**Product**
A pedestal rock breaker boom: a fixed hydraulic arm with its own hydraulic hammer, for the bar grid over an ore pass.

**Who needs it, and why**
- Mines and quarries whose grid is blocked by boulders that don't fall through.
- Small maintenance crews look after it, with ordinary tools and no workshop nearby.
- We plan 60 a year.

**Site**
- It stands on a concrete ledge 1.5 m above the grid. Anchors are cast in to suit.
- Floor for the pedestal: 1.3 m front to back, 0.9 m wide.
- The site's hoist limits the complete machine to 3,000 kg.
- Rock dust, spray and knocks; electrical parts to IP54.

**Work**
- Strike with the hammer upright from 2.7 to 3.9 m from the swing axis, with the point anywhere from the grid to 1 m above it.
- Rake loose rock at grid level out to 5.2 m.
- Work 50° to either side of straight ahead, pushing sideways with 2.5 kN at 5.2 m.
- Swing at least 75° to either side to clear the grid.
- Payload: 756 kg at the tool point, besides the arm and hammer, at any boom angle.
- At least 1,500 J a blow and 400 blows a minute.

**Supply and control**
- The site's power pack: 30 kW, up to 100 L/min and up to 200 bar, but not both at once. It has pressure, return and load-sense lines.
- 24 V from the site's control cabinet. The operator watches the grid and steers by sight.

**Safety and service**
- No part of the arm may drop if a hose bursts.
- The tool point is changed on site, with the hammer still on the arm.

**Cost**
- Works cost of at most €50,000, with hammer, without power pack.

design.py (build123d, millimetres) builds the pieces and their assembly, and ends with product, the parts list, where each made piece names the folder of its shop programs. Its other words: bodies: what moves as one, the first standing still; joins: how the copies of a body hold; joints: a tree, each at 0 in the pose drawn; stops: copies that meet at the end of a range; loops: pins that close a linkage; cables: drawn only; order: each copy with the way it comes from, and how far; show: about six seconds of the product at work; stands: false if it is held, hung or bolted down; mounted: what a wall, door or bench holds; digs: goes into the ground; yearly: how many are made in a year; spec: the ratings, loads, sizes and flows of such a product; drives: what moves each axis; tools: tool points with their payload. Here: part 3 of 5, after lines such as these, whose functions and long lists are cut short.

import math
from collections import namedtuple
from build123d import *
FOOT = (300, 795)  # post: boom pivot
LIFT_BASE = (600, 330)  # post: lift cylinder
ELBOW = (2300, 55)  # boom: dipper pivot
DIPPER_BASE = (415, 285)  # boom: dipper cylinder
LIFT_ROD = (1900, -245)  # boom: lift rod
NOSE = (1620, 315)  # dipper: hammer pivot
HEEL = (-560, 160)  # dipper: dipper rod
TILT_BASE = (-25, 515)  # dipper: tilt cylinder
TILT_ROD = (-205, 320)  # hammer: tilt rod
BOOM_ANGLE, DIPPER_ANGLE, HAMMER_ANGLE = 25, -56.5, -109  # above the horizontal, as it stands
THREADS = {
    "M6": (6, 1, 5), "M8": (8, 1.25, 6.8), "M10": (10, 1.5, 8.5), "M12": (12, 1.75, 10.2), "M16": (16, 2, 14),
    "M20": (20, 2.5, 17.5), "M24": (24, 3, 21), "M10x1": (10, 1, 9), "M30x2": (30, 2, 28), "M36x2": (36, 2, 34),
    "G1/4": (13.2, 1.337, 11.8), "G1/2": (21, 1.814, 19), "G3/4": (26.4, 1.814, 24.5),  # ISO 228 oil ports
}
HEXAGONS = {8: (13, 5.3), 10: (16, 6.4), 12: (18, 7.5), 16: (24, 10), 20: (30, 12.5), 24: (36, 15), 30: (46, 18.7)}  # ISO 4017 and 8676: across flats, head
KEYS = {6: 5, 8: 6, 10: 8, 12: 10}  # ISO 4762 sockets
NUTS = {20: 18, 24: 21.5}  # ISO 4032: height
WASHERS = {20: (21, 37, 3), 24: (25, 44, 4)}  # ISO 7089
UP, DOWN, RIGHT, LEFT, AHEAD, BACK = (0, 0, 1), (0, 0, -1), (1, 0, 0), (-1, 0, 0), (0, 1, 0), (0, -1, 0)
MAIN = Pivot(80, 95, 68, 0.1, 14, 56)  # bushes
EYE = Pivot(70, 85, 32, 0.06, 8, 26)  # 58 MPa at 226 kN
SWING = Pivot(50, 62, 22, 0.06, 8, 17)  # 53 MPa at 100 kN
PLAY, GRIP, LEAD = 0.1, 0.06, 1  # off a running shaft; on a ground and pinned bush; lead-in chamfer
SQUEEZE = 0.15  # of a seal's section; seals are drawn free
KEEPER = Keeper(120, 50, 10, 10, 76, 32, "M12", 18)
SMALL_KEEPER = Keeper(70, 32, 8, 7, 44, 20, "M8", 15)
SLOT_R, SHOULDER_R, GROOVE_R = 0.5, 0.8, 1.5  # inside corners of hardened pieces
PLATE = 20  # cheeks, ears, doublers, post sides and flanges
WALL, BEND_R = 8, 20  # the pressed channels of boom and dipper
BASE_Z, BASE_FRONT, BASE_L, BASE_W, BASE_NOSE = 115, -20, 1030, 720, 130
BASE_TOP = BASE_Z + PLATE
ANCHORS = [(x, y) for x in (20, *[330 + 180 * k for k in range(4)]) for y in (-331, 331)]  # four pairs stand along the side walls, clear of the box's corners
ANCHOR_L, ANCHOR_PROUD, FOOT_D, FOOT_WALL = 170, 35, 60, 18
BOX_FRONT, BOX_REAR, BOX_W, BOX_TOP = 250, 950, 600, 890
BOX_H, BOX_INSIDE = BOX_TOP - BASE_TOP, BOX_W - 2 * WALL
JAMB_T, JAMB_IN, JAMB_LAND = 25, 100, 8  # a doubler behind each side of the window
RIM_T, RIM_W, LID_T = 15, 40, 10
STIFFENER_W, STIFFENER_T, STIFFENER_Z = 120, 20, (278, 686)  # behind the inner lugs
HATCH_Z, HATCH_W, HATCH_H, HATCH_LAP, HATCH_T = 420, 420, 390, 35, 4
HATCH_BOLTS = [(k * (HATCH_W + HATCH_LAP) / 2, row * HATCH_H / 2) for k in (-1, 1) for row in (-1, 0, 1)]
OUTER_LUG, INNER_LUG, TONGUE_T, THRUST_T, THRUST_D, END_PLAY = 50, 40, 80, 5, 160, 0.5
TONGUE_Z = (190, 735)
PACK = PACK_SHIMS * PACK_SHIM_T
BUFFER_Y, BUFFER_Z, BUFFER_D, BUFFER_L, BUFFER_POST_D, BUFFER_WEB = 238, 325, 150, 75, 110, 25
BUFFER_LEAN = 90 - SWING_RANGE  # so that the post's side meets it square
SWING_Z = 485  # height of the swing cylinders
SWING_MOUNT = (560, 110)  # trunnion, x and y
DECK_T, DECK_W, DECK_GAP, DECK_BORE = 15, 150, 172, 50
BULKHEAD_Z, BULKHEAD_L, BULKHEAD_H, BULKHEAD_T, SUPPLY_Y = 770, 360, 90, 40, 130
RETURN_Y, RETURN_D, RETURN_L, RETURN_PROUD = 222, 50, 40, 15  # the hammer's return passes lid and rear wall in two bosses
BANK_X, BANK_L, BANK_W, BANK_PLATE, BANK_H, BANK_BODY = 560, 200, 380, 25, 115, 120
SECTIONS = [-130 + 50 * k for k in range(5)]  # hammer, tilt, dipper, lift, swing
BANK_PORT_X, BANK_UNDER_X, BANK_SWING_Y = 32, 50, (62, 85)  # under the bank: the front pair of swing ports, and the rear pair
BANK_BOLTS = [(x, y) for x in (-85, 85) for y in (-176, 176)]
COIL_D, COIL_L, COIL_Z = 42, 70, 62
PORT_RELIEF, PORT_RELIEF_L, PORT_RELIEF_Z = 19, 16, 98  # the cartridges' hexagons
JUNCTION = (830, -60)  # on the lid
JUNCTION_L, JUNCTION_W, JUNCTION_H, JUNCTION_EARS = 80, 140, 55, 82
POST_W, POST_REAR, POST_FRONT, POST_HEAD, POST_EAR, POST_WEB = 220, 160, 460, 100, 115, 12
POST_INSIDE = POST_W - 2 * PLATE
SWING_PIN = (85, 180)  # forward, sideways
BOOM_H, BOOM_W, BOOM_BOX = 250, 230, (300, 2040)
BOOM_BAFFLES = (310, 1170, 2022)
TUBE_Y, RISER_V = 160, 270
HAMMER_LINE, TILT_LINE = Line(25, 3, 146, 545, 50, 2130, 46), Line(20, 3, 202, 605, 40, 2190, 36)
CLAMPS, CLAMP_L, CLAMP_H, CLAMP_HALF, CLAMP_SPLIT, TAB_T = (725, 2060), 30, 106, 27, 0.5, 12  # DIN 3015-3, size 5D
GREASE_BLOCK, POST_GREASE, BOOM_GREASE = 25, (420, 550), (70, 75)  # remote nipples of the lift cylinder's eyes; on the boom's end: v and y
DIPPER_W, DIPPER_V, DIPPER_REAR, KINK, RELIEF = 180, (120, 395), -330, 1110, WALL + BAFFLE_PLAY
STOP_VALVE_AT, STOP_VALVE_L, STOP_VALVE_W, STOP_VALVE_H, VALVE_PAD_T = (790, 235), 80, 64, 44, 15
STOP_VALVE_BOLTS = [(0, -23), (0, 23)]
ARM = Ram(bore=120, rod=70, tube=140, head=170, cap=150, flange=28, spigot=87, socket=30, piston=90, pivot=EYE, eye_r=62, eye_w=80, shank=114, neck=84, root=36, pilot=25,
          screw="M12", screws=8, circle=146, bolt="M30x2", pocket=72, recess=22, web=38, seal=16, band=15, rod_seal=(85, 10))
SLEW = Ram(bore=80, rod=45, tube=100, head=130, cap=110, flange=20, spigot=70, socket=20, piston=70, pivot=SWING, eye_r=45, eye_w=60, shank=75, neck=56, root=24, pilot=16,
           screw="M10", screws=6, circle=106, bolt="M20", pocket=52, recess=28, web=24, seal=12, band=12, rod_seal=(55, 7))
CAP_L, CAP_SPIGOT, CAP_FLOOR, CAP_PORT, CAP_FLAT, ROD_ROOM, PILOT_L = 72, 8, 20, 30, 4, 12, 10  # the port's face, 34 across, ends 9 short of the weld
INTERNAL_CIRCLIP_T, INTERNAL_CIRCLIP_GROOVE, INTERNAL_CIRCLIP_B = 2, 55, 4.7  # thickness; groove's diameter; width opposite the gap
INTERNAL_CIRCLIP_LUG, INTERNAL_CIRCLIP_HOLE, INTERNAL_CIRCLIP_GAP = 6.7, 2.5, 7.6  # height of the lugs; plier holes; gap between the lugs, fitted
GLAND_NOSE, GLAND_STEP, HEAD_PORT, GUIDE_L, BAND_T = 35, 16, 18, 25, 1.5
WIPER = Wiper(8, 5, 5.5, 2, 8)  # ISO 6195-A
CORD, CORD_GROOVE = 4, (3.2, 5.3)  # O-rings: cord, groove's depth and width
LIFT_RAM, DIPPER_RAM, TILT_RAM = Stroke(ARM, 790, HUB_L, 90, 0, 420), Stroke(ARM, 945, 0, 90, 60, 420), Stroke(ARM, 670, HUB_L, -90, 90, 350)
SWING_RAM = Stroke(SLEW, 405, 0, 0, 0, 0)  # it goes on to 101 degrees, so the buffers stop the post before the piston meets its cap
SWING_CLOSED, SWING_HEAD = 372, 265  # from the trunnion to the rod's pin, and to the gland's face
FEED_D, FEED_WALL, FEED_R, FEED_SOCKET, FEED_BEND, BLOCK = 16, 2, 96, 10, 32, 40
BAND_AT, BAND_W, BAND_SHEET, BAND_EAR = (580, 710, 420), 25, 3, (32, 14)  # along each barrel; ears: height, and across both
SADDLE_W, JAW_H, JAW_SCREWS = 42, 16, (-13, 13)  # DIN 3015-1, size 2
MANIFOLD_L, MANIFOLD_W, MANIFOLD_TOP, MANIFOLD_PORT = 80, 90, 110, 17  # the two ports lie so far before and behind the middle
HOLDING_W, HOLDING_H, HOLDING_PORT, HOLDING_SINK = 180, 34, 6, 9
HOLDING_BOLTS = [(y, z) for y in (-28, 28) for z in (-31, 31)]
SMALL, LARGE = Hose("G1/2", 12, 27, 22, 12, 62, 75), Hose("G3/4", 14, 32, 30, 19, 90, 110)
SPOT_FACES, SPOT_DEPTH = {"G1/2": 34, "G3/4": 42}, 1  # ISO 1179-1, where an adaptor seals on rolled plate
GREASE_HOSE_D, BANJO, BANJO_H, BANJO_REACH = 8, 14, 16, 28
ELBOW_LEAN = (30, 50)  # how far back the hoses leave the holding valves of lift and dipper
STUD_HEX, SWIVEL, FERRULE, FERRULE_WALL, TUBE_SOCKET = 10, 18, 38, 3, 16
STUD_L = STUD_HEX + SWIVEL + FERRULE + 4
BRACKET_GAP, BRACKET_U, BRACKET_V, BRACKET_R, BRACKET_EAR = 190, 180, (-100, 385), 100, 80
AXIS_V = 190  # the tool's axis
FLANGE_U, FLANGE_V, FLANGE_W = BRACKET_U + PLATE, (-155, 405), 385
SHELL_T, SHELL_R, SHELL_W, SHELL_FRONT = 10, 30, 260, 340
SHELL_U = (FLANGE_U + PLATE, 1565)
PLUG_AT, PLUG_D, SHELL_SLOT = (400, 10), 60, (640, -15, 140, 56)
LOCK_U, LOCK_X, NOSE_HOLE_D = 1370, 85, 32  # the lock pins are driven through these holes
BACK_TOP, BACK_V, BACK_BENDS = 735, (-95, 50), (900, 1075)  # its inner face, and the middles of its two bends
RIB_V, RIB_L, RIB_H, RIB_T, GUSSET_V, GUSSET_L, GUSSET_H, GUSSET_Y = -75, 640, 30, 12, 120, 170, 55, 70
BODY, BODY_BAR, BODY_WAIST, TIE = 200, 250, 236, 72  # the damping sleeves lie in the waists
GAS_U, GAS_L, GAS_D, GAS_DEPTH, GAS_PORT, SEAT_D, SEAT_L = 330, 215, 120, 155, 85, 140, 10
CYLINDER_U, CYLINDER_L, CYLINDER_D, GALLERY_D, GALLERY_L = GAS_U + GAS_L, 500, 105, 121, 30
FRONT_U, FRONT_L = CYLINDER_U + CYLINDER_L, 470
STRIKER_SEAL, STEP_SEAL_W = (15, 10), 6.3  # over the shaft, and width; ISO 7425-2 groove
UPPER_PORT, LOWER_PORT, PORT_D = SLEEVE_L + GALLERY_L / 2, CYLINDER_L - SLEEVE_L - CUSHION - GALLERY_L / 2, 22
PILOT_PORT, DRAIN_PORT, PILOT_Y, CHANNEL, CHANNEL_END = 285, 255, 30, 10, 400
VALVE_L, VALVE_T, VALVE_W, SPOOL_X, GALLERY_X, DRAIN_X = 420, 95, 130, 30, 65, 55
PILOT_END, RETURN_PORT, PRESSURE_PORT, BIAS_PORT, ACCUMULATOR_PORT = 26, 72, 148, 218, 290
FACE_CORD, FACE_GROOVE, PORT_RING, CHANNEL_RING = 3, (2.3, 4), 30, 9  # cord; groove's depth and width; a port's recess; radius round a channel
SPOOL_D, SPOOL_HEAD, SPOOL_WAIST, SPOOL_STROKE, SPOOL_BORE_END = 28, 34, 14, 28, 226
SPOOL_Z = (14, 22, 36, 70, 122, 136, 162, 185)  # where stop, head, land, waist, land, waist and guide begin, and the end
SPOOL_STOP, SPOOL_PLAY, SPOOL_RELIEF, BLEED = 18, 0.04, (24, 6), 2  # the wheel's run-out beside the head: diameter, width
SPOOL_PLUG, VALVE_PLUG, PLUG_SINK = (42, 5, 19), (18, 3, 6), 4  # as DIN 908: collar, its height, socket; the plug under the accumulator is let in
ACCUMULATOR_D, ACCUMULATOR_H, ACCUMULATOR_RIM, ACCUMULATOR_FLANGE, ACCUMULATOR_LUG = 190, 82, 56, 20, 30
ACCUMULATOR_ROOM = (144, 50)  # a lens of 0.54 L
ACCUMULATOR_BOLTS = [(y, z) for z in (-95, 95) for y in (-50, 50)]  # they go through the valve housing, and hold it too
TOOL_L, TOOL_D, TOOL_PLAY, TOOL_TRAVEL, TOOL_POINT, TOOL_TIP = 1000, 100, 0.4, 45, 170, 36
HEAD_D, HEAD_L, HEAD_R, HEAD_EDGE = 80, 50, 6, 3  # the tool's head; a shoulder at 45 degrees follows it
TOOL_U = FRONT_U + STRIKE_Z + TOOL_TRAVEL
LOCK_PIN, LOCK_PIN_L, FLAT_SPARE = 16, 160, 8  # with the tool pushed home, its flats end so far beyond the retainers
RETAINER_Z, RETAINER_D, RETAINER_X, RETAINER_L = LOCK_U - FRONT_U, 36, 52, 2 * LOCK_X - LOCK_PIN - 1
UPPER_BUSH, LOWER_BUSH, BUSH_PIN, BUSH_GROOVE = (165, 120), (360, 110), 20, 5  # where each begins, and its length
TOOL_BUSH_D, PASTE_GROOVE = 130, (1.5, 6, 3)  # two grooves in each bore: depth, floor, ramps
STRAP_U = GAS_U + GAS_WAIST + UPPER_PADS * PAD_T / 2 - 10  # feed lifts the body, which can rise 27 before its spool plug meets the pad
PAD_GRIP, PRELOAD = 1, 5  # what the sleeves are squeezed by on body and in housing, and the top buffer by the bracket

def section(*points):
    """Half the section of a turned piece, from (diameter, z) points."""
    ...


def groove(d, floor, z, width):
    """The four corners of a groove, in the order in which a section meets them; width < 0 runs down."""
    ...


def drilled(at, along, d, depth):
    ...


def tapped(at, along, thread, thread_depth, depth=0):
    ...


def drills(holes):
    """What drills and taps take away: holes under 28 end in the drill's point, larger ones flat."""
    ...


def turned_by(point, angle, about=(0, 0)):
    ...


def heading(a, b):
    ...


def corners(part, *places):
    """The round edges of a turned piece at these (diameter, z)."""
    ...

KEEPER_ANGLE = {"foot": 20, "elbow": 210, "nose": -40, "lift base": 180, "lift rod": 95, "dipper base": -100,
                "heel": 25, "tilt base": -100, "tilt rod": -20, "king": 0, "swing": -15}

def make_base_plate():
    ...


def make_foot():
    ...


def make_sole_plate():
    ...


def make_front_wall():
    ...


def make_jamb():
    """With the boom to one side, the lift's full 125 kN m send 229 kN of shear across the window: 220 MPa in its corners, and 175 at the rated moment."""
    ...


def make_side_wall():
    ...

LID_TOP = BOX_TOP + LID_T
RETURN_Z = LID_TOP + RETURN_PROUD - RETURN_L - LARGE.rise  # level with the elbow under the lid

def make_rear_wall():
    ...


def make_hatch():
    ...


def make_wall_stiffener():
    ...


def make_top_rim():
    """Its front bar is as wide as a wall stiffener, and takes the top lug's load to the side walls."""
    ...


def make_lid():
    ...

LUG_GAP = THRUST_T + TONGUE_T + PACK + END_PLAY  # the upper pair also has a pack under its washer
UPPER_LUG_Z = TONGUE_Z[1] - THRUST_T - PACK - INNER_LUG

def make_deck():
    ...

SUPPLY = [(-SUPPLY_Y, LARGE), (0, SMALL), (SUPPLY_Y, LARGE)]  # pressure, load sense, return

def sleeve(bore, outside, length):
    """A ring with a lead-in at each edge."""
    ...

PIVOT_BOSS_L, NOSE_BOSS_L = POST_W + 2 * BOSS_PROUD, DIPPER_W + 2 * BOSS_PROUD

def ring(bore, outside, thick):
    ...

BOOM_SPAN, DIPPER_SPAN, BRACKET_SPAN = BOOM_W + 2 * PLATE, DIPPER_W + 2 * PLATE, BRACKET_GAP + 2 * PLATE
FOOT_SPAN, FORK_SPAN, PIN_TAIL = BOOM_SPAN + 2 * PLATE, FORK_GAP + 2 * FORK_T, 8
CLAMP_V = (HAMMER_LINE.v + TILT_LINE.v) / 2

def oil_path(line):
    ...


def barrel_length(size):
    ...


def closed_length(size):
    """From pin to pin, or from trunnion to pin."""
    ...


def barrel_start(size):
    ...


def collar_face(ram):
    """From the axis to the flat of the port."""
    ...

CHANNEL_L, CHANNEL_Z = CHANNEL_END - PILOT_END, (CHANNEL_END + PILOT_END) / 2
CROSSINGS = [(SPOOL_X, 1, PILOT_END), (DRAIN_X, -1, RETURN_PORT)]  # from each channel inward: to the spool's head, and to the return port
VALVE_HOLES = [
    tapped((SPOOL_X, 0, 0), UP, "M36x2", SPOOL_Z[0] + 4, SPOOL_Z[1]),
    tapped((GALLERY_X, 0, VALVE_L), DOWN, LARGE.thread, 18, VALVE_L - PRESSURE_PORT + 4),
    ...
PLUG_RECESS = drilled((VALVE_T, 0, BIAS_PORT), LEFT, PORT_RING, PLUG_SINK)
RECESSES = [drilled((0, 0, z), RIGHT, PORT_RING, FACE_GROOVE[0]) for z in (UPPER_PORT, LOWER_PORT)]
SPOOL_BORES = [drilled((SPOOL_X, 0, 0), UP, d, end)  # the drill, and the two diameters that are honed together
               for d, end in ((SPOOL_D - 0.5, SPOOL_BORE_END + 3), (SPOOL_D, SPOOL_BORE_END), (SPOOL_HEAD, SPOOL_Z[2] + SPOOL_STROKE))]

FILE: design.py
def channel_groove(width):
    with BuildSketch() as face:
        SlotCenterToCenter(CHANNEL_L, 2 * CHANNEL_RING + width, rotation=90)
        SlotCenterToCenter(CHANNEL_L, 2 * CHANNEL_RING - width, rotation=90, mode=Mode.SUBTRACT)
    return face.sketch


def make_valve_housing():
    """Line pressure always stands under the striker and on the spool's small end. Near the top the striker lets it into the pilot channel,
    which throws the spool and puts it on the upper land too; just before the blow the striker's groove drains that channel, and the spool goes back."""
    middles = [(k * PILOT_Y, CHANNEL_Z) for k in (-1, 1)]
    with BuildPart() as housing:
        Box(VALVE_T, VALVE_W, VALVE_L, align=(Align.MIN, Align.CENTER, Align.MIN))
        with BuildSketch(Plane.YZ), Locations(*middles):
            SlotCenterToCenter(CHANNEL_L, CHANNEL, rotation=90)
        extrude(amount=CHANNEL, mode=Mode.SUBTRACT)
        for at in middles:
            extrude(channel_groove(FACE_GROOVE[1]).moved(Plane.YZ.location * Pos(*at)), FACE_GROOVE[0], dir=RIGHT, mode=Mode.SUBTRACT)
        add(drills([*SPOOL_BORES, *RECESSES, PLUG_RECESS, *VALVE_HOLES]), mode=Mode.SUBTRACT)
    return housing.part


# The bleed joins the first waist to the head's end, and so latches the spool at either end.
# Over its last 10 mm the head covers the pilot drilling but for a sickle of 2, and the trapped oil slows it from 4 to 1.6 m/s: 0.7 J on the plug
SPOOL_HOLES = [drilled((0, 0, SPOOL_Z[0]), UP, 6, SPOOL_Z[3]), drilled((SPOOL_WAIST / 2, 0, SPOOL_Z[3] + 10), LEFT, BLEED, SPOOL_WAIST / 2)]


def make_spool():
    z, head, land = SPOOL_Z, SPOOL_HEAD - SPOOL_PLAY, SPOOL_D - SPOOL_PLAY
    relief, waists = groove(land, SPOOL_RELIEF[0], z[2], SPOOL_RELIEF[1]), [groove(land, SPOOL_WAIST, z[k], z[k + 1] - z[k]) for k in (3, 5)]
    with BuildPart() as spool:
        revolve(section((0, z[0]), (SPOOL_STOP - LEAD, z[0]), (SPOOL_STOP, z[0] + LEAD / 2), (SPOOL_STOP, z[1]), (head, z[1]), (head, z[2]), *relief[1:], *waists[0], *waists[1],
                        (land, z[7] - LEAD), (land - 2 * LEAD, z[7]), (0, z[7])), Axis.Z)
        fillet(corners(spool.part, (SPOOL_STOP, z[1])), SHOULDER_R)
        fillet(corners(spool.part, *[p for four in (relief, *waists) for p in four[1:3]]), GROOVE_R)
        add(drills(SPOOL_HOLES), mode=Mode.SUBTRACT)
    return spool.part


def paste_grooves(length):
    deep, floor, ramp = PASTE_GROOVE
    return [[(TOOL_D, z - floor / 2 - ramp), (TOOL_D + 2 * deep, z - floor / 2), (TOOL_D + 2 * deep, z + floor / 2), (TOOL_D, z + floor / 2 + ramp)] for z in (length / 4, 3 * length / 4)]


def tool_bush(length):
    """The tool's travel carries the paste from groove to groove."""
    pin_groove = groove(TOOL_BUSH_D + 2, TOOL_BUSH_D - 2 * BUSH_GROOVE, (length - BUSH_PIN - 1) / 2, BUSH_PIN + 1)
    with BuildPart() as guide:
        add(sleeve(TOOL_D, TOOL_BUSH_D + GRIP, length))
        for profile in (pin_groove, *paste_grooves(length)):
            revolve(section(*profile), Axis.Z, mode=Mode.SUBTRACT)
        fillet(corners(guide.part, *pin_groove[1:3]), GROOVE_R)
    return guide.part


def make_upper_tool_bush():
    return tool_bush(UPPER_BUSH[1])


def make_lower_tool_bush():
    return tool_bush(LOWER_BUSH[1])


RETAINER_HOLES = [tapped((0, 0, z), way, "M10", 15) for z, way in ((RETAINER_L, DOWN), (0, UP))]  # for a screw to draw it out by, whichever way round it lies


def make_retainer():
    d = RETAINER_D - 2 * PLAY
    with BuildPart() as bar:
        revolve(section((0, 0), (d - 4, 0), (d, 2), (d, RETAINER_L - 2), (d - 4, RETAINER_L), (0, RETAINER_L)), Axis.Z)
        add(drills(RETAINER_HOLES), mode=Mode.SUBTRACT)
    return bar.part


TOOL_SLOT, TOOL_FLAT = FRONT_U + RETAINER_Z - TOOL_U, TOOL_TRAVEL + FLAT_SPARE  # the upper end of its flats, and their length
SHOULDER_END = HEAD_L + (TOOL_D - TOOL_PLAY - HEAD_D) / 2


def make_tool():
    """A moil point with four faces. Its shoulder bears on the thrust ring, and leads it into the bushes; the retainers only keep it from dropping out."""
    d, rise = TOOL_D - TOOL_PLAY, TOOL_D / 2 + 5
    with BuildPart() as tool:
        revolve(section((0, 0), (HEAD_D - 2 * HEAD_EDGE, 0), (HEAD_D, HEAD_EDGE), (HEAD_D, HEAD_L), (d, SHOULDER_END), (d, TOOL_L), (0, TOOL_L)), Axis.Z)
        fillet(corners(tool.part, (HEAD_D, HEAD_L)), HEAD_R)
        with BuildSketch(Plane.XZ):
            with Locations(*[(k * RETAINER_X, TOOL_SLOT + TOOL_FLAT / 2) for k in (-1, 1)]):
                SlotCenterToCenter(TOOL_FLAT, RETAINER_D, rotation=90)
        extrude(amount=TOOL_D, both=True, mode=Mode.SUBTRACT)
        for plane in (Plane.XZ, Plane.YZ):
            with BuildSketch(plane):
                for k in (-1, 1):
                    wedge = [(k * TOOL_D / 2, TOOL_L - TOOL_POINT), (k * rise, TOOL_L - TOOL_POINT), (k * rise, TOOL_L), (k * TOOL_TIP / 2, TOOL_L)]
                    Polygon(*wedge[::k], align=None)
            extrude(amount=TOOL_D, both=True, mode=Mode.SUBTRACT)
    return tool.part


# ================================================================ bought parts
def hexagon(across_flats):
    with BuildSketch() as face:
        RegularPolygon(across_flats / 2, 6, major_radius=False)
    return face.sketch


def shank(d, length):
    return section((0, -length), (d - 1.2, -length), (d, 0.6 - length), (d, 0), (0, 0))


def bolt(d, length):
    with BuildPart() as screw:
        extrude(hexagon(HEXAGONS[d][0]), HEXAGONS[d][1])
        revolve(shank(d, length), Axis.Z)
    return screw.part


def cap_screw(d, length):
    with BuildPart() as screw:
        Cylinder({6: 10, 8: 13, 10: 16}.get(d, 1.5 * d) / 2, d, align=(Align.CENTER, Align.CENTER, Align.MIN))
        extrude(hexagon(KEYS[d]).moved(Pos(0, 0, d)), -0.55 * d, mode=Mode.SUBTRACT)
        revolve(shank(d, length), Axis.Z)
    return screw.part


def nut(d):
    with BuildPart() as part:
        extrude(hexagon(HEXAGONS[d][0]), NUTS[d])
        Hole(d / 2)
    return part.part


def stud(d, length):
    with BuildPart() as part:
        revolve(shank(d, length), Axis.Z)
    return part.part


def o_ring(d, side=-1):
    """For a groove in a spigot (-1) or a bore (1) of that diameter."""
    with BuildPart() as part:
        Torus(d / 2 + side * (CORD_GROOVE[0] - CORD / 2), CORD / 2)
    return part.part


def make_port_ring():
    with BuildPart() as part:
        Torus((PORT_RING - FACE_CORD) / 2, FACE_CORD / 2)
    return part.part


def make_channel_ring():
    """An O-ring, as it lies round a channel."""
    with BuildPart() as part:
        extrude(channel_groove(FACE_CORD), FACE_CORD / 2, both=True)
        fillet(part.edges().filter_by(Axis.Z, reverse=True), 0.49 * FACE_CORD)
    return part.part


def u_cup(bore, outside, width):
    """Its lips open toward +z."""
    middle, w = (bore + outside) / 2, outside - bore
    lip = SQUEEZE * w / 2
    with BuildPart() as seal:
        revolve(section((bore, 0), (outside, 0), (outside + lip, 0.6 * width), (outside + lip, width), (middle + 0.2 * w, width), (middle, 0.7 * width),
                        (middle - 0.2 * w, width), (bore - lip, width), (bore - lip, 0.6 * width)), Axis.Z)
    return seal.part


def piston_seal(ram):
    return ring(ram.bore - ram.seal, ram.bore + SQUEEZE * ram.seal, ram.seal)


def step_seal(bore):
    """A PTFE ring and the O-ring that presses it on."""
    return ring(bore - PLAY, bore + (1 + SQUEEZE) * STRIKER_SEAL[0], STEP_SEAL_W - 0.3)


def wiper(ram):
    """Its lip stands out of the gland."""
    shaft, lip = ram.rod - PLAY, SQUEEZE * WIPER.groove / 2
    outside = ram.rod + WIPER.groove + lip
    with BuildPart() as seal:
        revolve(section((shaft + 1, 0), (outside, 0), (outside, WIPER.width), (ram.rod + WIPER.mouth - 0.5, WIPER.width), (shaft + 1.5, WIPER.high),
                        (shaft - lip, WIPER.high), (shaft - lip, WIPER.high - 1), (shaft + 1, WIPER.width)), Axis.Z)
    return seal.part


def make_internal_circlip_ring():
    outer = INTERNAL_CIRCLIP_GROOVE / 2  # it presses on the groove's floor
    reach, across = outer - INTERNAL_CIRCLIP_LUG + INTERNAL_CIRCLIP_HOLE, INTERNAL_CIRCLIP_GAP / 2 + INTERNAL_CIRCLIP_HOLE  # a plier hole from the middle of the ring, and of the gap
    turn = math.asin(across / reach)
    with BuildPart() as ring:
        with BuildSketch() as flat:
            Circle(outer + INTERNAL_CIRCLIP_B)
            with Locations((0, -0.2 * INTERNAL_CIRCLIP_B)):
                Circle(outer - 0.8 * INTERNAL_CIRCLIP_B, mode=Mode.SUBTRACT)  # off centre: the ring thins towards its lugs
            with Locations(Location((0, 0, 0), (0, 0, math.degrees(turn)))):
                with Locations((-INTERNAL_CIRCLIP_GAP / 4, -outer)):
                    Rectangle(2 * INTERNAL_CIRCLIP_HOLE + INTERNAL_CIRCLIP_GAP / 2, 2 * INTERNAL_CIRCLIP_LUG)
            mirror(about=Plane.YZ)
            Circle(outer, mode=Mode.INTERSECT)
            Rectangle(INTERNAL_CIRCLIP_GAP, 2 * outer, align=(Align.CENTER, Align.MAX), mode=Mode.SUBTRACT)
            fillet(flat.vertices(), 0.2 * INTERNAL_CIRCLIP_B)
            with Locations(*[(side * across, -reach * math.cos(turn)) for side in (-1, 1)]):
                Circle(INTERNAL_CIRCLIP_HOLE / 2, mode=Mode.SUBTRACT)  # for the pliers
        extrude(amount=INTERNAL_CIRCLIP_T)
    return ring.part


SADDLE_HOLES = [tapped((FEED_R - CLAMP_SPLIT, y, 0), LEFT, "M6", 16) for y in JAW_SCREWS]


def barrel_band(ears):
    """Carries the feed tube in a saddle at +x; its ears stand at that angle from the saddle, and their screw is drawn as one with them"""
    r, (high, wide) = ARM.tube / 2 + BAND_SHEET, BAND_EAR
    screw = Rot(0, 0, ears) * Plane(origin=(r + high - BAND_W / 2, 0, 0), z_dir=AHEAD).location
    with BuildPart() as band:
        with BuildSketch():
            Circle(r)
            Rectangle(FEED_R - CLAMP_SPLIT, SADDLE_W, align=(Align.MIN, Align.CENTER))
            Rectangle(r + high, wide, rotation=ears, align=(Align.MIN, Align.CENTER))
            Rectangle(r + high, wide - 2 * BAND_SHEET, rotation=ears, align=(Align.MIN, Align.CENTER), mode=Mode.SUBTRACT)
            Circle(ARM.tube / 2, mode=Mode.SUBTRACT)
            with Locations((FEED_R, 0)):
                Circle(FEED_D / 2, mode=Mode.SUBTRACT)
        extrude(amount=BAND_W / 2, both=True)
        with Locations(screw):
            Cylinder(5, 3 * wide)
        for k in (-1, 1):
            extrude(hexagon(HEXAGONS[10][0]).moved(screw * Pos(0, 0, k * wide / 2)), k * HEXAGONS[10][1])
        add(drills(SADDLE_HOLES), mode=Mode.SUBTRACT)
    return band.part


def make_band_jaw():
    """The tube's axis is z."""
    with BuildPart() as jaw:
        with Locations((CLAMP_SPLIT, 0, 0)):
            Box(JAW_H, SADDLE_W, BAND_W, align=(Align.MIN, Align.CENTER, Align.CENTER))
        Hole(FEED_D / 2)
        add(drills([drilled((CLAMP_SPLIT + JAW_H, y, 0), LEFT, 6.6, JAW_H + 1) for y in JAW_SCREWS]), mode=Mode.SUBTRACT)
    return jaw.part


GREASE_NIPPLE_D = 10  # thread, major diameter
GREASE_NIPPLE_DEEP = 5.5  # length of the thread
GREASE_NIPPLE_AF = 11  # hexagon, across flats
GREASE_NIPPLE_BODY = 3  # height of the hexagon
GREASE_NIPPLE_ANGLE = 0  # the head's lean from the thread's axis
GREASE_NIPPLE_Z = 3  # height at which the head's axis leaves the thread's
GREASE_NIPPLE_OUT = 0  # along the head's axis to its foot
GREASE_NIPPLE_HEAD = 6.5  # diameter of the head's bead, which the coupler grips


def make_grease_nipple_nipple():
    lean = math.radians(GREASE_NIPPLE_ANGLE)
    along = (math.sin(lean), 0, math.cos(lean))
    with BuildPart() as nipple:
        Cylinder(GREASE_NIPPLE_D / 2, GREASE_NIPPLE_DEEP, align=(Align.CENTER, Align.CENTER, Align.MAX))
        chamfer(nipple.edges().group_by(Axis.Z)[0], 0.6)
        with BuildSketch():
            RegularPolygon(GREASE_NIPPLE_AF / 2, 6, major_radius=False, rotation=30)  # a flat faces +x
        extrude(amount=GREASE_NIPPLE_BODY)
        with BuildSketch(Plane(origin=(0, 0, GREASE_NIPPLE_Z), x_dir=(along[2], 0, -along[0]), z_dir=(0, -1, 0))):  # half the head
            f = GREASE_NIPPLE_OUT
            Polygon((0, 0), (3, 0), (3, f), (2.45, f + 1.4), (2.45, f + 2.8), (GREASE_NIPPLE_HEAD / 2, f + 3.8), (GREASE_NIPPLE_HEAD / 2, f + 4.9), (1.6, f + 7.5), (0, f + 7.5), align=None)
        revolve(axis=Axis((0, 0, GREASE_NIPPLE_Z), along))
        with Locations(Plane(origin=(0, 0, GREASE_NIPPLE_Z), x_dir=(along[2], 0, -along[0]), z_dir=along).offset(GREASE_NIPPLE_OUT + 7.5)):
            Cylinder(1, 1, mode=Mode.SUBTRACT)
            with Locations((0, 0, -0.9)):
                Sphere(0.9)  # the ball that closes it
        with Locations((0, 0, -GREASE_NIPPLE_DEEP)):
            Cylinder(1.25, GREASE_NIPPLE_DEEP + GREASE_NIPPLE_Z, align=(Align.CENTER, Align.CENTER, Align.MIN), mode=Mode.SUBTRACT)
    return nipple.part


def ferrule(hose, start):
    """The crimped sleeve, with the room for the hose."""
    outside, end, bore = hose.d + 2 * FERRULE_WALL, start + FERRULE, hose.bore + 1
    return section((bore, start), (outside - 4, start), (outside, start + 3), (outside, end), (hose.d, end), (hose.d, start + 6), (bore, start + 6))


def swivel(hose):
    """The adaptor in the port, and the nut on it."""
    with BuildPart() as part:
        extrude(hexagon(hose.hexagon), STUD_HEX)
        extrude(hexagon(hose.hexagon).moved(Pos(0, 0, STUD_HEX + 2)), SWIVEL)
        revolve(section((0, -hose.stud), (THREADS[hose.thread][0], -hose.stud), (THREADS[hose.thread][0], 0), (hose.bore + 6, 0),
                        (hose.bore + 6, STUD_L - FERRULE), (0, STUD_L - FERRULE)), Axis.Z)
        Hole(hose.bore / 2)
    return part.part


def adaptor(hose):
    """Takes the swivel nut of one of the power pack's hoses."""
    d = THREADS[hose.thread][0]
    with BuildPart() as fitting:
        extrude(hexagon(hose.hexagon), STUD_HEX)
        revolve(section((0, -hose.stud), (d, -hose.stud), (d, STUD_HEX + hose.stud), (d - 2, STUD_HEX + hose.stud + 1), (0, STUD_HEX + hose.stud + 1)), Axis.Z)
        Hole(hose.bore / 2)
    return fitting.part


def hose_stud(hose):
    with BuildPart() as fitting:
        add(swivel(hose))
        revolve(ferrule(hose, STUD_L - FERRULE), Axis.Z)
    return fitting.part


def hose_elbow(hose):
    start, end = STUD_L - FERRULE, hose.reach - FERRULE
    with BuildPart() as fitting:
        with BuildLine(Plane.XZ):
            FilletPolyline((0, start), (0, hose.rise), (end, hose.rise), radius=hose.rise - start - 4)
        with BuildSketch(Plane.XY.offset(start)):
            Circle(hose.bore / 2 + 2)
            Circle(hose.bore / 2, mode=Mode.SUBTRACT)
        sweep()
        add(swivel(hose))
        revolve(ferrule(hose, end).moved(Pos(0, 0, hose.rise) * Rot(0, 90, 0)), Axis((0, 0, hose.rise), RIGHT))
    return fitting.part


def tube_end(hose, line):
    """A cutting-ring union between a steel tube and a hose; the tube ends at z = 0."""
    with BuildPart() as fitting:
        extrude(hexagon(line.nut).moved(Pos(0, 0, -TUBE_SOCKET)), TUBE_SOCKET + SWIVEL)
        Hole(hose.bore / 2)
        Cylinder(line.d / 2, TUBE_SOCKET, align=(Align.CENTER, Align.CENTER, Align.MAX), mode=Mode.SUBTRACT)
        revolve(ferrule(hose, SWIVEL), Axis.Z)
    return fitting.part


def make_grease_banjo():
    with BuildPart() as banjo:
        extrude(hexagon(BANJO), BANJO_H)
        revolve(shank(THREADS["M10x1"][0], 7), Axis.Z)
        with Locations(Location((0, 0, BANJO_H / 2), (0, 90, 0))):
            Cylinder(GREASE_HOSE_D / 2 + 2, BANJO_REACH, align=(Align.CENTER, Align.CENTER, Align.MIN))
        add(drills([drilled((BANJO_REACH, 0, BANJO_H / 2), LEFT, GREASE_HOSE_D, 14), drilled((0, 0, -7), UP, 3, 14)]), mode=Mode.SUBTRACT)
    return banjo.part


HOLDING_HOLES = [*[tapped((HOLDING_H / 2, k * HOLDING_W / 2, HOLDING_PORT), (0, -k, 0), SMALL.thread, 15, 40) for k in (-1, 1)],
                 *[drilled((0, 0, k * MANIFOLD_PORT), RIGHT, d, depth) for k in (-1, 1) for d, depth in ((PORT_RING, FACE_GROOVE[0]), (10, HOLDING_H / 2))]]

def make_holding_valve():
    """A hose port at each end, and two cartridges; each hose's pressure opens the other's, through drillings that are not drawn"""
    with BuildPart() as valve:
        Box(HOLDING_H, HOLDING_W, MANIFOLD_L, align=(Align.MIN, Align.CENTER, Align.CENTER))
        with Locations(*[Plane(origin=(HOLDING_H, y, z), z_dir=RIGHT) for y, z in HOLDING_BOLTS]):
            CounterBoreHole(4.5, 7, HOLDING_SINK)
        for k in (-1, 1):
            extrude(hexagon(24).moved(Pos(HOLDING_H / 2, k * HOLDING_W / 3, MANIFOLD_L / 2)), 24)
        add(drills(HOLDING_HOLES), mode=Mode.SUBTRACT)
    return valve.part


STOP_VALVE_HOLES = [tapped((k * STOP_VALVE_L / 2, 0, STOP_VALVE_H / 2), (-k, 0, 0), LARGE.thread, 16, STOP_VALVE_L / 2) for k in (-1, 1)]


def make_stop_valve():
    with BuildPart() as valve:
        Box(STOP_VALVE_L, STOP_VALVE_W, STOP_VALVE_H, align=(Align.CENTER, Align.CENTER, Align.MIN))
        chamfer(valve.edges().filter_by(Axis.Z), 12)
        with Locations(*STOP_VALVE_BOLTS):
            Hole(4.5)
        with Locations((0, 0, STOP_VALVE_H)):
            Cylinder(12, 4, align=(Align.CENTER, Align.CENTER, Align.MIN))
            Box(12, 12, 16, align=(Align.CENTER, Align.CENTER, Align.MIN))  # the stem's square
        add(drills(STOP_VALVE_HOLES), mode=Mode.SUBTRACT)
    return valve.part


# On top, the hammer section's one port and two each for tilt, dipper and lift; below, the swing section's crossed pairs and the supply
BANK_TOP = [((BANK_PORT_X, SECTIONS[0], BANK_H), LARGE), *[((k * BANK_PORT_X, y, BANK_H), SMALL) for y in SECTIONS[1:4] for k in (1, -1)]]
BANK_UNDER = [*[((x, k * y, 0), SMALL) for x, y in zip((-BANK_UNDER_X, BANK_UNDER_X), BANK_SWING_Y) for k in (-1, 1)], *[((-BANK_UNDER_X, y, 0), hose) for y, hose in SUPPLY]]
BANK_HOLES = [*[tapped(at, DOWN, hose.thread, 16, 22) for at, hose in BANK_TOP], *[tapped(at, UP, hose.thread, 16, 17) for at, hose in BANK_UNDER]]
RAIL_X, RAIL_Z, RAIL_END = BANK_BODY / 2 + COIL_L / 2, COIL_Z + COIL_D / 2 + 10, SECTIONS[0] - 25


def make_valve_bank():
    with BuildPart() as bank:
        Box(BANK_L, BANK_W, BANK_PLATE, align=(Align.CENTER, Align.CENTER, Align.MIN))
        with Locations(*BANK_BOLTS):
            Hole(5.5)
        Box(BANK_BODY - 8, BANK_W - 30, BANK_H - 12, align=(Align.CENTER, Align.CENTER, Align.MIN))
        with Locations(*[(0, y) for y in SECTIONS]):
            Box(BANK_BODY, 48, BANK_H, align=(Align.CENTER, Align.CENTER, Align.MIN))
        with Locations(*[Location((0, y, COIL_Z), (0, 90 * k, 0)) for y in SECTIONS for k in (1, -1) if k > 0 or y != SECTIONS[0]]):
            Cylinder(COIL_D / 2, BANK_BODY / 2 + COIL_L, align=(Align.CENTER, Align.CENTER, Align.MIN))
            Cylinder(COIL_D / 4, BANK_BODY / 2 + COIL_L + 12, align=(Align.CENTER, Align.CENTER, Align.MIN))  # hand override
        for y in (SECTIONS[1], SECTIONS[4]):  # the port reliefs of tilt and swing
            extrude(hexagon(PORT_RELIEF).moved(Location((0, y, PORT_RELIEF_Z), (0, 90, 0))), BANK_BODY / 2 + PORT_RELIEF_L, both=True)
        with Locations((-RAIL_X, RAIL_END, RAIL_Z), (RAIL_X, RAIL_END, RAIL_Z)):  # the coils' plug rails
            Box(28, SECTIONS[-1] - RAIL_END + 18, 24, align=(Align.CENTER, Align.MIN, Align.CENTER))
        add(drills(BANK_HOLES + [drilled((k * RAIL_X, RAIL_END, RAIL_Z), AHEAD, 10, 12) for k in (-1, 1)]), mode=Mode.SUBTRACT)
    return bank.part


JUNCTION_GLANDS = [(x, -JUNCTION_W / 2 - 18, 36) for x in (-24, 24)]


def make_junction_box():
    with BuildPart() as box:
        with BuildSketch():
            RectangleRounded(JUNCTION_L, JUNCTION_W, 8)
        extrude(amount=JUNCTION_H)
        Box(24, 2 * JUNCTION_EARS + 20, 4, align=(Align.CENTER, Align.CENTER, Align.MIN))
        with Locations((0, -JUNCTION_EARS), (0, JUNCTION_EARS)):
            Hole(3.3)
        with Locations(*[Location(at, (-90, 0, 0)) for at in JUNCTION_GLANDS]):
            Cylinder(10, 20, align=(Align.CENTER, Align.CENTER, Align.MIN))
        with Locations(Location((JUNCTION_L / 2, 0, JUNCTION_H / 2), (0, 90, 0))):  # the socket for the cabinet's cable, with its key
            Cylinder(17, 22, align=(Align.CENTER, Align.CENTER, Align.MIN))
            Cylinder(13, 22, align=(Align.CENTER, Align.CENTER, Align.MIN), mode=Mode.SUBTRACT)
            with Locations((13, 0, 11)):
                Box(4, 3, 22)
        add(drills([drilled(at, AHEAD, 10, 16) for at in JUNCTION_GLANDS]), mode=Mode.SUBTRACT)
    return box.part


def make_accumulator():
    """Two halves, screwed together over the diaphragm, with four lugs and a face seal. Filled to 90 bar it holds 0.32 L of gas at 150,
    and the 35 cm3 that a blow takes beyond the pump's share cost 13% of the pressure. The diaphragm is not drawn"""
    d, rim, top, (wide, high) = ACCUMULATOR_D, ACCUMULATOR_RIM, ACCUMULATOR_H, ACCUMULATOR_ROOM
    lugs = [(z, y) for y, z in ACCUMULATOR_BOLTS]
    with BuildPart() as vessel:
        with BuildSketch():
            for x, y in lugs[:2]:
                with Locations((0, y)):
                    SlotCenterToCenter(2 * abs(x), ACCUMULATOR_LUG)
            with Locations(*lugs):
                Circle(13.5 / 2, mode=Mode.SUBTRACT)
        extrude(amount=ACCUMULATOR_FLANGE)
        revolve(section((0, 0), (d, 0), (d, rim), (d - 42, rim), (d - 48, top - 8), (d - 84, top), (0, top)), Axis.Z)
        with Locations((0, 0, rim)):
            with PolarLocations(d / 2 - 11, 12, start_angle=15):
                Cylinder(9, 12, align=(Align.CENTER, Align.CENTER, Align.MIN))
        with BuildSketch(Plane.XZ), Locations((0, top / 2)):
            Ellipse(wide / 2, high / 2)
            Rectangle(wide, high, align=(Align.MIN, Align.CENTER), mode=Mode.INTERSECT)
        revolve(axis=Axis.Z, mode=Mode.SUBTRACT)
        add(drills([drilled((0, 0, 0), UP, PORT_RING, FACE_GROOVE[0]), drilled((0, 0, 0), UP, LARGE.bore, top / 2)]), mode=Mode.SUBTRACT)
    return vessel.part


def socket_plug(thread, length, collar_d, height, key):
    with BuildPart() as plug:
        Cylinder(collar_d / 2, height, align=(Align.CENTER, Align.CENTER, Align.MIN))
        revolve(shank(THREADS[thread][0], length), Axis.Z)
        extrude(hexagon(key).moved(Pos(0, 0, height)), -2 * height, mode=Mode.SUBTRACT)
    return plug.part


def screw_plug(thread, length, across_flats, height):
    with BuildPart() as plug:
        extrude(hexagon(across_flats), height)
        revolve(shank(THREADS[thread][0], length), Axis.Z)
    return plug.part


CLAMP_HOLES = [drilled((CLAMP_HALF, 0, CLAMP_L / 2), LEFT, 9, CLAMP_HALF + 1)]


def make_tube_clamp():
    with BuildPart() as half:
        with BuildSketch():
            with Locations((CLAMP_SPLIT, 0)):
                Rectangle(CLAMP_HALF - CLAMP_SPLIT, CLAMP_H, align=(Align.MIN, Align.CENTER))
            for line in (HAMMER_LINE, TILT_LINE):
                with Locations((0, line.v - CLAMP_V)):
                    Circle(line.d / 2, mode=Mode.SUBTRACT)
        extrude(amount=CLAMP_L)
        add(drills(CLAMP_HOLES), mode=Mode.SUBTRACT)
    return half.part


def make_top_buffer():
    """About 5 kN/mm: the boom's 45 kN of feed lift the body 5 mm."""
    with BuildPart() as buffer:
        Cylinder(SEAT_D / 2, GAS_U + SEAT_L - FLANGE_U + PRELOAD, align=(Align.CENTER, Align.CENTER, Align.MIN))
        fillet(buffer.edges().filter_by(GeomType.CIRCLE), 5)
        Hole(15)
    return buffer.part


def make_hole_plug():
    with BuildPart() as plug:
        revolve(section((0, -SHELL_T - 6), (PLUG_D - 2, -SHELL_T - 6), (PLUG_D + 4, -SHELL_T), (PLUG_D, -SHELL_T), (PLUG_D, 0), (PLUG_D + 8, 0), (PLUG_D + 4, 3), (0, 3)), Axis.Z)
    return plug.part


# ================================================================ where everything stands
ELBOW_AT = turned_by(ELBOW, BOOM_ANGLE, FOOT)
NOSE_AT = turned_by(NOSE, DIPPER_ANGLE, ELBOW_AT)
LEDGE = -turned_by((TOOL_U + TOOL_L, AXIS_V + TOOL_TIP / 2), HAMMER_ANGLE, NOSE_AT)[1]  # above the grid, on which the tool's point stands
SITE = Pos(0, 0, LEDGE)


def link(at, angle):
    """The frame of a link: x along it, y across it, z to the machine's right."""
    a = math.radians(angle)
    return Plane(origin=(-at[0], 0, LEDGE + at[1]), x_dir=(-math.cos(a), 0, math.sin(a)), z_dir=AHEAD).location


def facing(at, z, x):
    return Plane(origin=at, x_dir=x, z_dir=z).location


POST, BOOM, DIPPER, HAMMER = link((0, 0), 0), link(FOOT, BOOM_ANGLE), link(ELBOW_AT, DIPPER_ANGLE), link(NOSE_AT, HAMMER_ANGLE)
OVER = Rot(180, 0, 0)
SIDES = [OVER, Location()]  # left, right
ALONG = facing((0, 0, 0), RIGHT, AHEAD)  # stands a turned piece along a link
OUT = Rot(0, 90, 0)  # stands a fitting on a +x face
STACK = HAMMER * facing((0, AXIS_V, 0), RIGHT, BACK)

# The arm's cylinders: lift, dipper, tilt
SIZES = [LIFT_RAM, DIPPER_RAM, TILT_RAM]
PINNED = [(LIFT_BASE, turned_by(LIFT_ROD, BOOM_ANGLE, FOOT)),
          (turned_by(DIPPER_BASE, BOOM_ANGLE, FOOT), turned_by(HEEL, DIPPER_ANGLE, ELBOW_AT)),
          (turned_by(TILT_BASE, DIPPER_ANGLE, ELBOW_AT), turned_by(TILT_ROD, HAMMER_ANGLE, NOSE_AT))]
LENGTHS = [math.dist(*pins) for pins in PINNED]
BASE_EYES = [link(a, heading(a, b)) for a, b in PINNED]
ROD_EYES = [link(b, heading(b, a)) for a, b in PINNED]
AXES = [eye_frame * ALONG for eye_frame in BASE_EYES]
CAPS = [axis * Rot(0, 0, size.cap_roll) * Pos(0, 0, ARM.shank) for axis, size in zip(AXES, SIZES)]
FEEDS = [axis * Rot(0, 0, size.tube_roll) for axis, size in zip(AXES, SIZES)]
MANIFOLDS = [axis * Pos(0, 0, size.block) for axis, size in zip(AXES[:2], SIZES)]
HOLDING = [at * Pos(MANIFOLD_TOP, 0, MANIFOLD_L / 2) for at in MANIFOLDS]
GLANDS = [feed * Pos(0, 0, barrel_start(size) + barrel_length(size)) for feed, size in zip(FEEDS, SIZES)]
HEAD_BLOCKS = [at * Pos(collar_face(ARM), 0, HEAD_PORT) for at in GLANDS]
BANDS = [feed * Pos(0, 0, z) for feed, z in zip(FEEDS, BAND_AT)]
PISTONS = [axis * Pos(0, 0, barrel_start(size) + CAP_SPIGOT + length - closed_length(size)) for axis, size, length in zip(AXES, SIZES, LENGTHS)]

# The swing cylinders: left, right
SWING_MOUNTS = [Vector(SWING_MOUNT[0], k * SWING_MOUNT[1], LEDGE + SWING_Z) for k in (-1, 1)]
SWING_PINS = [Vector(-SWING_PIN[0], k * SWING_PIN[1], LEDGE + SWING_Z) for k in (-1, 1)]
SWING_LENGTH = (SWING_PINS[0] - SWING_MOUNTS[0]).length
SWING_AXES = [facing(a, b - a, UP) for a, b in zip(SWING_MOUNTS, SWING_PINS)]
SWING_EYES = [facing(b, UP, a - b) for a, b in zip(SWING_MOUNTS, SWING_PINS)]
SWING_CAPS = [axis * Pos(0, 0, barrel_start(SWING_RAM) - CAP_L) for axis in SWING_AXES]
SWING_GLANDS = [axis * Pos(0, 0, SWING_HEAD - SLEW.flange - SLEW.spigot) for axis in SWING_AXES]
SWING_PISTONS = [axis * Pos(0, 0, barrel_start(SWING_RAM) + CAP_SPIGOT + SWING_LENGTH - SWING_CLOSED) for axis in SWING_AXES]
TRUNNION_PINS = [Pos(at) * side * Pos(0, 0, DECK_GAP / 2 + DECK_T) for at in SWING_MOUNTS for side in SIDES]

# Bushed bosses, each with its length: foot, elbow, nose; then the two tongues
BOSSES = [(POST * Pos(*FOOT) * Rot(0, 0, 100), PIVOT_BOSS_L), (DIPPER * Rot(0, 0, -20), PIVOT_BOSS_L), (DIPPER * Pos(*NOSE) * Rot(0, 0, 40), NOSE_BOSS_L)]
TONGUES = [SITE * Pos(0, 0, z + TONGUE_T / 2) for z in TONGUE_Z]
ARM_EYES = [eye_frame for pair in zip(BASE_EYES, ROD_EYES) for eye_frame in pair]


def lock(frame, at, name, span):
    """On the left face of a fork: z points out, and x to the keeper."""
    return frame * Pos(*at) * Rot(0, 0, KEEPER_ANGLE[name]) * OVER * Pos(0, 0, span / 2)


KING_LOCKS = [SITE * Pos(0, 0, z + TONGUE_T + PACK + END_PLAY + lug_t) for z, lug_t in zip(TONGUE_Z, (INNER_LUG, OUTER_LUG))]
MAIN_LOCKS = [lock(BOOM, (0, 0), "foot", FOOT_SPAN), lock(BOOM, ELBOW, "elbow", BOOM_SPAN), lock(HAMMER, (0, 0), "nose", BOOM_SPAN)]
LONG_LOCKS = [lock(BOOM, LIFT_ROD, "lift rod", BOOM_SPAN), lock(BOOM, DIPPER_BASE, "dipper base", BOOM_SPAN)]
SHORT_LOCKS = [lock(POST, LIFT_BASE, "lift base", POST_W), lock(DIPPER, HEEL, "heel", DIPPER_SPAN), lock(DIPPER, TILT_BASE, "tilt base", DIPPER_SPAN),
               lock(HAMMER, TILT_ROD, "tilt rod", BRACKET_SPAN)]
SWING_LOCKS = [Pos(at) * Pos(0, 0, FORK_SPAN / 2) * Rot(0, 0, 180 - k * KEEPER_ANGLE["swing"]) for k, at in zip((-1, 1), SWING_PINS)]
KEEPERS = [frame * Pos(d / 2 - KEEPER.bite, 0) for frames, d in ((KING_LOCKS + MAIN_LOCKS, MAIN.pin), (LONG_LOCKS + SHORT_LOCKS, EYE.pin)) for frame in frames]
SMALL_KEEPERS = [frame * Pos(SWING.pin / 2 - SMALL_KEEPER.bite, 0) for frame in SWING_LOCKS]
FORKS = [SITE * Pos(0, 0, SWING_Z) * turn for turn in (Rot(0, 0, 180), Rot(0, 180, 0))]  # the right ones lie turned over

# Oil lines
BANK, JUNCTION_BOX = SITE * Pos(BANK_X, 0, LID_TOP), SITE * Pos(*JUNCTION, LID_TOP)
BULKHEAD = SITE * facing((BOX_REAR, 0, BULKHEAD_Z), RIGHT, AHEAD)
HATCH = SITE * facing((BOX_REAR, 0, HATCH_Z), RIGHT, AHEAD)
RETURN_BOSSES = [SITE * Pos(BANK_X, RETURN_Y, LID_TOP + RETURN_PROUD - RETURN_L), SITE * facing((BOX_REAR + RETURN_PROUD - RETURN_L, RETURN_Y, RETURN_Z), RIGHT, AHEAD)]
BUFFERS = [SITE * Pos(BOX_FRONT, k * BUFFER_Y, BUFFER_Z) * Rot(0, 0, k * BUFFER_LEAN) * facing((0, 0, 0), LEFT, (0, 0, k)) for k in (-1, 1)]
CLAMP_AT = [BOOM * Pos(u, CLAMP_V, k * TUBE_Y) for u in CLAMPS for k in (-1, 1)]
STOP_VALVES = [DIPPER * Pos(*STOP_VALVE_AT) * side * Pos(0, 0, DIPPER_W / 2 + VALVE_PAD_T) for side in SIDES]
HOLDING_PORTS = [at * facing((HOLDING_H / 2, k * HOLDING_W / 2, HOLDING_PORT), (0, k, 0), (math.cos(lean), 0, -math.sin(lean)))
                 for at, lean in zip(HOLDING, map(math.radians, ELBOW_LEAN)) for k in (-1, 1)]
GREASE_BLOCKS = [POST * Pos(*POST_GREASE, POST_W / 2), BOOM * facing((BOOM_BAFFLES[-1] + WALL, *BOOM_GREASE), RIGHT, DOWN)]
BANJOS = [GREASE_BLOCKS[0] * facing((GREASE_BLOCK / 2, 0, GREASE_BLOCK / 2), RIGHT, BACK), BASE_EYES[0] * facing((-ARM.eye_r, 0, 0), LEFT, AHEAD),
          GREASE_BLOCKS[1] * facing((GREASE_BLOCK / 2, 0, GREASE_BLOCK / 2), RIGHT, UP), ROD_EYES[0] * facing((-ARM.eye_r, 0, 0), LEFT, UP)]
STRAP = HAMMER * facing((STRAP_U, BACK_V[0], 0), AHEAD, UP)
CYLINDER = STACK * Pos(0, 0, CYLINDER_U)
FRONT = STACK * Pos(0, 0, FRONT_U)
VALVE = CYLINDER * Pos(BODY / 2, 0, 0)
FACE_RINGS = VALVE * Pos(FACE_GROOVE[0] - FACE_CORD / 2, 0, 0) * Plane.YZ.location
VALVE_PLUGS = [VALVE * Pos(VALVE_T - PLUG_SINK, 0, BIAS_PORT) * OUT, *[VALVE * facing((x, k * VALVE_W / 2, z), (0, k, 0), UP) for x, k, z in CROSSINGS]]
ACCUMULATOR = VALVE * Pos(VALVE_T, 0, ACCUMULATOR_PORT) * OUT
PORT_RINGS = [*[FACE_RINGS * Pos(0, z) for z in (UPPER_PORT, LOWER_PORT)], ACCUMULATOR * Pos(0, 0, FACE_GROOVE[0] - FACE_CORD / 2),
              *[at * Pos(FACE_GROOVE[0] - FACE_CORD / 2, 0, k * MANIFOLD_PORT) * OUT for at in HOLDING for k in (-1, 1)],
              *[at * Pos(FACE_GROOVE[0] - FACE_CORD / 2, 0, 0) * OUT for at in HEAD_BLOCKS]]
LOCK_PINS = [FRONT * facing((k * LOCK_X, LOCK_PIN_L / 2, RETAINER_Z), AHEAD, UP) for k in (-1, 1)]
SLEEVES = [CYLINDER, CYLINDER * Pos(0, 0, CYLINDER_L) * OVER]
REARWARD = [facing(at, DOWN, RIGHT) for at, _ in BANK_UNDER[4:]]
SMALL_STUDS = {
    **{f"{name} {k}": BANK * Pos(BANK_TOP[2 * n + k - 1][0]) for n, name in ((1, "tilt"), (2, "dipper"), (3, "lift")) for k in (0, 1)},
    **{f"swing {k}": BANK * Pos(BANK_UNDER[k][0]) * OVER for k in range(4)},
    "sense in": BULKHEAD * Pos(0, 0, SPOT_DEPTH) * OVER, "tilt feed": FEEDS[2] * Pos(FEED_R, 0, TILT_RAM.block) * OVER}
LARGE_STUDS = {
    "hammer 0": BANK * Pos(BANK_TOP[0][0]), "hammer 1": RETURN_BOSSES[0] * Pos(0, 0, RETURN_L), "tank": RETURN_BOSSES[1] * OVER,
    **{f"supply in {k}": BULKHEAD * Pos(SUPPLY[2 * k][0], 0, SPOT_DEPTH) * OVER for k in (0, 1)},
    **{f"stop {k}": STOP_VALVES[k] * Pos(STOP_VALVE_L / 2, 0, STOP_VALVE_H / 2) * OUT for k in (0, 1)},
    **{f"port {k}": VALVE * Pos(VALVE_T, 0, z) * OUT for k, z in enumerate((PRESSURE_PORT, RETURN_PORT))}}
SMALL_ELBOWS = {
    "sense": BANK * REARWARD[1], "tilt cap": CAPS[2] * Pos(ARM.cap / 2 - CAP_FLAT, 0, CAP_PORT) * OUT * Rot(0, 0, 25),
    **{f"{name} valve {k}": HOLDING_PORTS[2 * n + k] for n, name in enumerate(("lift", "dipper")) for k in (0, 1)},
    **{f"swing head {k}": SWING_GLANDS[k] * facing((SLEW.head / 2 - CAP_FLAT, 0, HEAD_PORT), RIGHT, DOWN) for k in (0, 1)},
    **{f"swing cap {k}": SWING_CAPS[k] * facing((SLEW.cap / 2 - CAP_FLAT, 0, CAP_PORT), RIGHT, UP) for k in (0, 1)}}
LARGE_ELBOWS = {
    **{f"supply {k}": BANK * REARWARD[2 * k] for k in (0, 1)}, "return": RETURN_BOSSES[0] * facing((0, 0, 0), DOWN, RIGHT),
    **{f"stop in {k}": STOP_VALVES[k] * facing((-STOP_VALVE_L / 2, 0, STOP_VALVE_H / 2), LEFT, BACK) for k in (0, 1)}}


def tube_ends(line):
    """Left and right at the riser, then left and right at the elbow."""
    ends = [(oil_path(line)[-1][:2], AHEAD), (oil_path(line)[0][:2], RIGHT)]
    return [BOOM * facing((*at, k * TUBE_Y), way, UP) for at, way in ends for k in (-1, 1)]


def pair(frame, inside, thick):
    """A left and a right plate that lie the same way up, with the distance inside between them."""
    return frame * Pos(0, 0, -inside / 2 - thick), frame * Pos(0, 0, inside / 2)


def both(frames, z):
    """At each frame a left and a right place, z from the middle and pointing out."""
    return [frame * side * Pos(0, 0, z) for frame in frames for side in SIDES]


def copies(piece, places):
    return [place * piece for place in places]


POST_SIDES, BOOM_CHEEKS, FOOT_DOUBLERS = pair(POST, POST_INSIDE, PLATE), pair(BOOM, BOOM_W, PLATE), pair(BOOM, BOOM_SPAN, PLATE)
DIPPER_CHEEKS, EARS, EAR_DOUBLERS = pair(DIPPER, DIPPER_W, PLATE), pair(HAMMER, BRACKET_GAP, PLATE), pair(HAMMER, BRACKET_SPAN, PLATE)
FLAT = facing((0, 0, 0), AHEAD, RIGHT)  # lays a plate along a link, with its thickness across it
LUG_WEBS = [SITE * facing((BOX_FRONT, -PLATE / 2, z), AHEAD, LEFT) for z in (BASE_TOP + OUTER_LUG + LUG_GAP / 2, UPPER_LUG_Z + INNER_LUG + (LUG_GAP + PACK) / 2)]
TILT_ENDS, HAMMER_ENDS = tube_ends(TILT_LINE), tube_ends(HAMMER_LINE)


def standing(v, k):
    """A rib on the housing's left (-1) or right (1) side."""
    return HAMMER * facing((SHELL_U[0], v + k * RIB_T / 2, k * SHELL_W / 2), (0, -k, 0), RIGHT)


if __name__ == "__main__":
    assembly = Compound(children=[
        SITE * Pos(0, 0, BASE_Z) * make_base_plate(),  # Base plate-1
        *copies(make_foot(), [SITE * Pos(x, y) for x, y in ANCHORS]),  # Foot
        *copies(make_sole_plate(), [SITE * Pos(x, y) for x, y in ANCHORS]),  # Sole plate
        *copies(stud(20, ANCHOR_L), [SITE * Pos(x, y, BASE_TOP + ANCHOR_PROUD) for x, y in ANCHORS]),  # Anchor
        *copies(ring(*WASHERS[20]), [SITE * Pos(x, y, BASE_TOP) for x, y in ANCHORS]),  # Anchor washer
        *copies(nut(20), [SITE * Pos(x, y, BASE_TOP + WASHERS[20][2]) for x, y in ANCHORS]),  # Anchor nut
        SITE * facing((BOX_FRONT, 0, BASE_TOP), RIGHT, AHEAD) * make_front_wall(),  # Front wall-1
        *copies(make_side_wall(), [SITE * facing((BOX_FRONT + PLATE, y, BASE_TOP), BACK, RIGHT) for y in (-BOX_INSIDE / 2, BOX_W / 2)]),  # Side wall
        SITE * facing((BOX_REAR - WALL, 0, BASE_TOP), RIGHT, AHEAD) * make_rear_wall(),  # Rear wall-1
        HATCH * make_hatch(),  # Hatch-1
        *copies(bolt(8, 12), [HATCH * Pos(x, y, HATCH_T) for x, y in HATCH_BOLTS]),  # Hatch bolt
        *copies(make_wall_stiffener(), [SITE * Pos(BOX_FRONT + PLATE, 0, z) for z in STIFFENER_Z]),  # Wall stiffener
        *copies(make_jamb(), [SITE * facing((BOX_FRONT + PLATE, 0, 0), RIGHT, AHEAD), SITE * facing((BOX_FRONT + PLATE + JAMB_T, 0, 0), LEFT, BACK)]),  # Jamb
        *copies(make_deck(), both([SITE * Pos(SWING_MOUNT[0], 0, SWING_Z)], DECK_GAP / 2)),  # Deck
        SITE * Pos(0, 0, BOX_TOP - RIM_T) * make_top_rim(),  # Top rim-1
        SITE * Pos(0, 0, BOX_TOP) * make_lid(),  # Lid-1
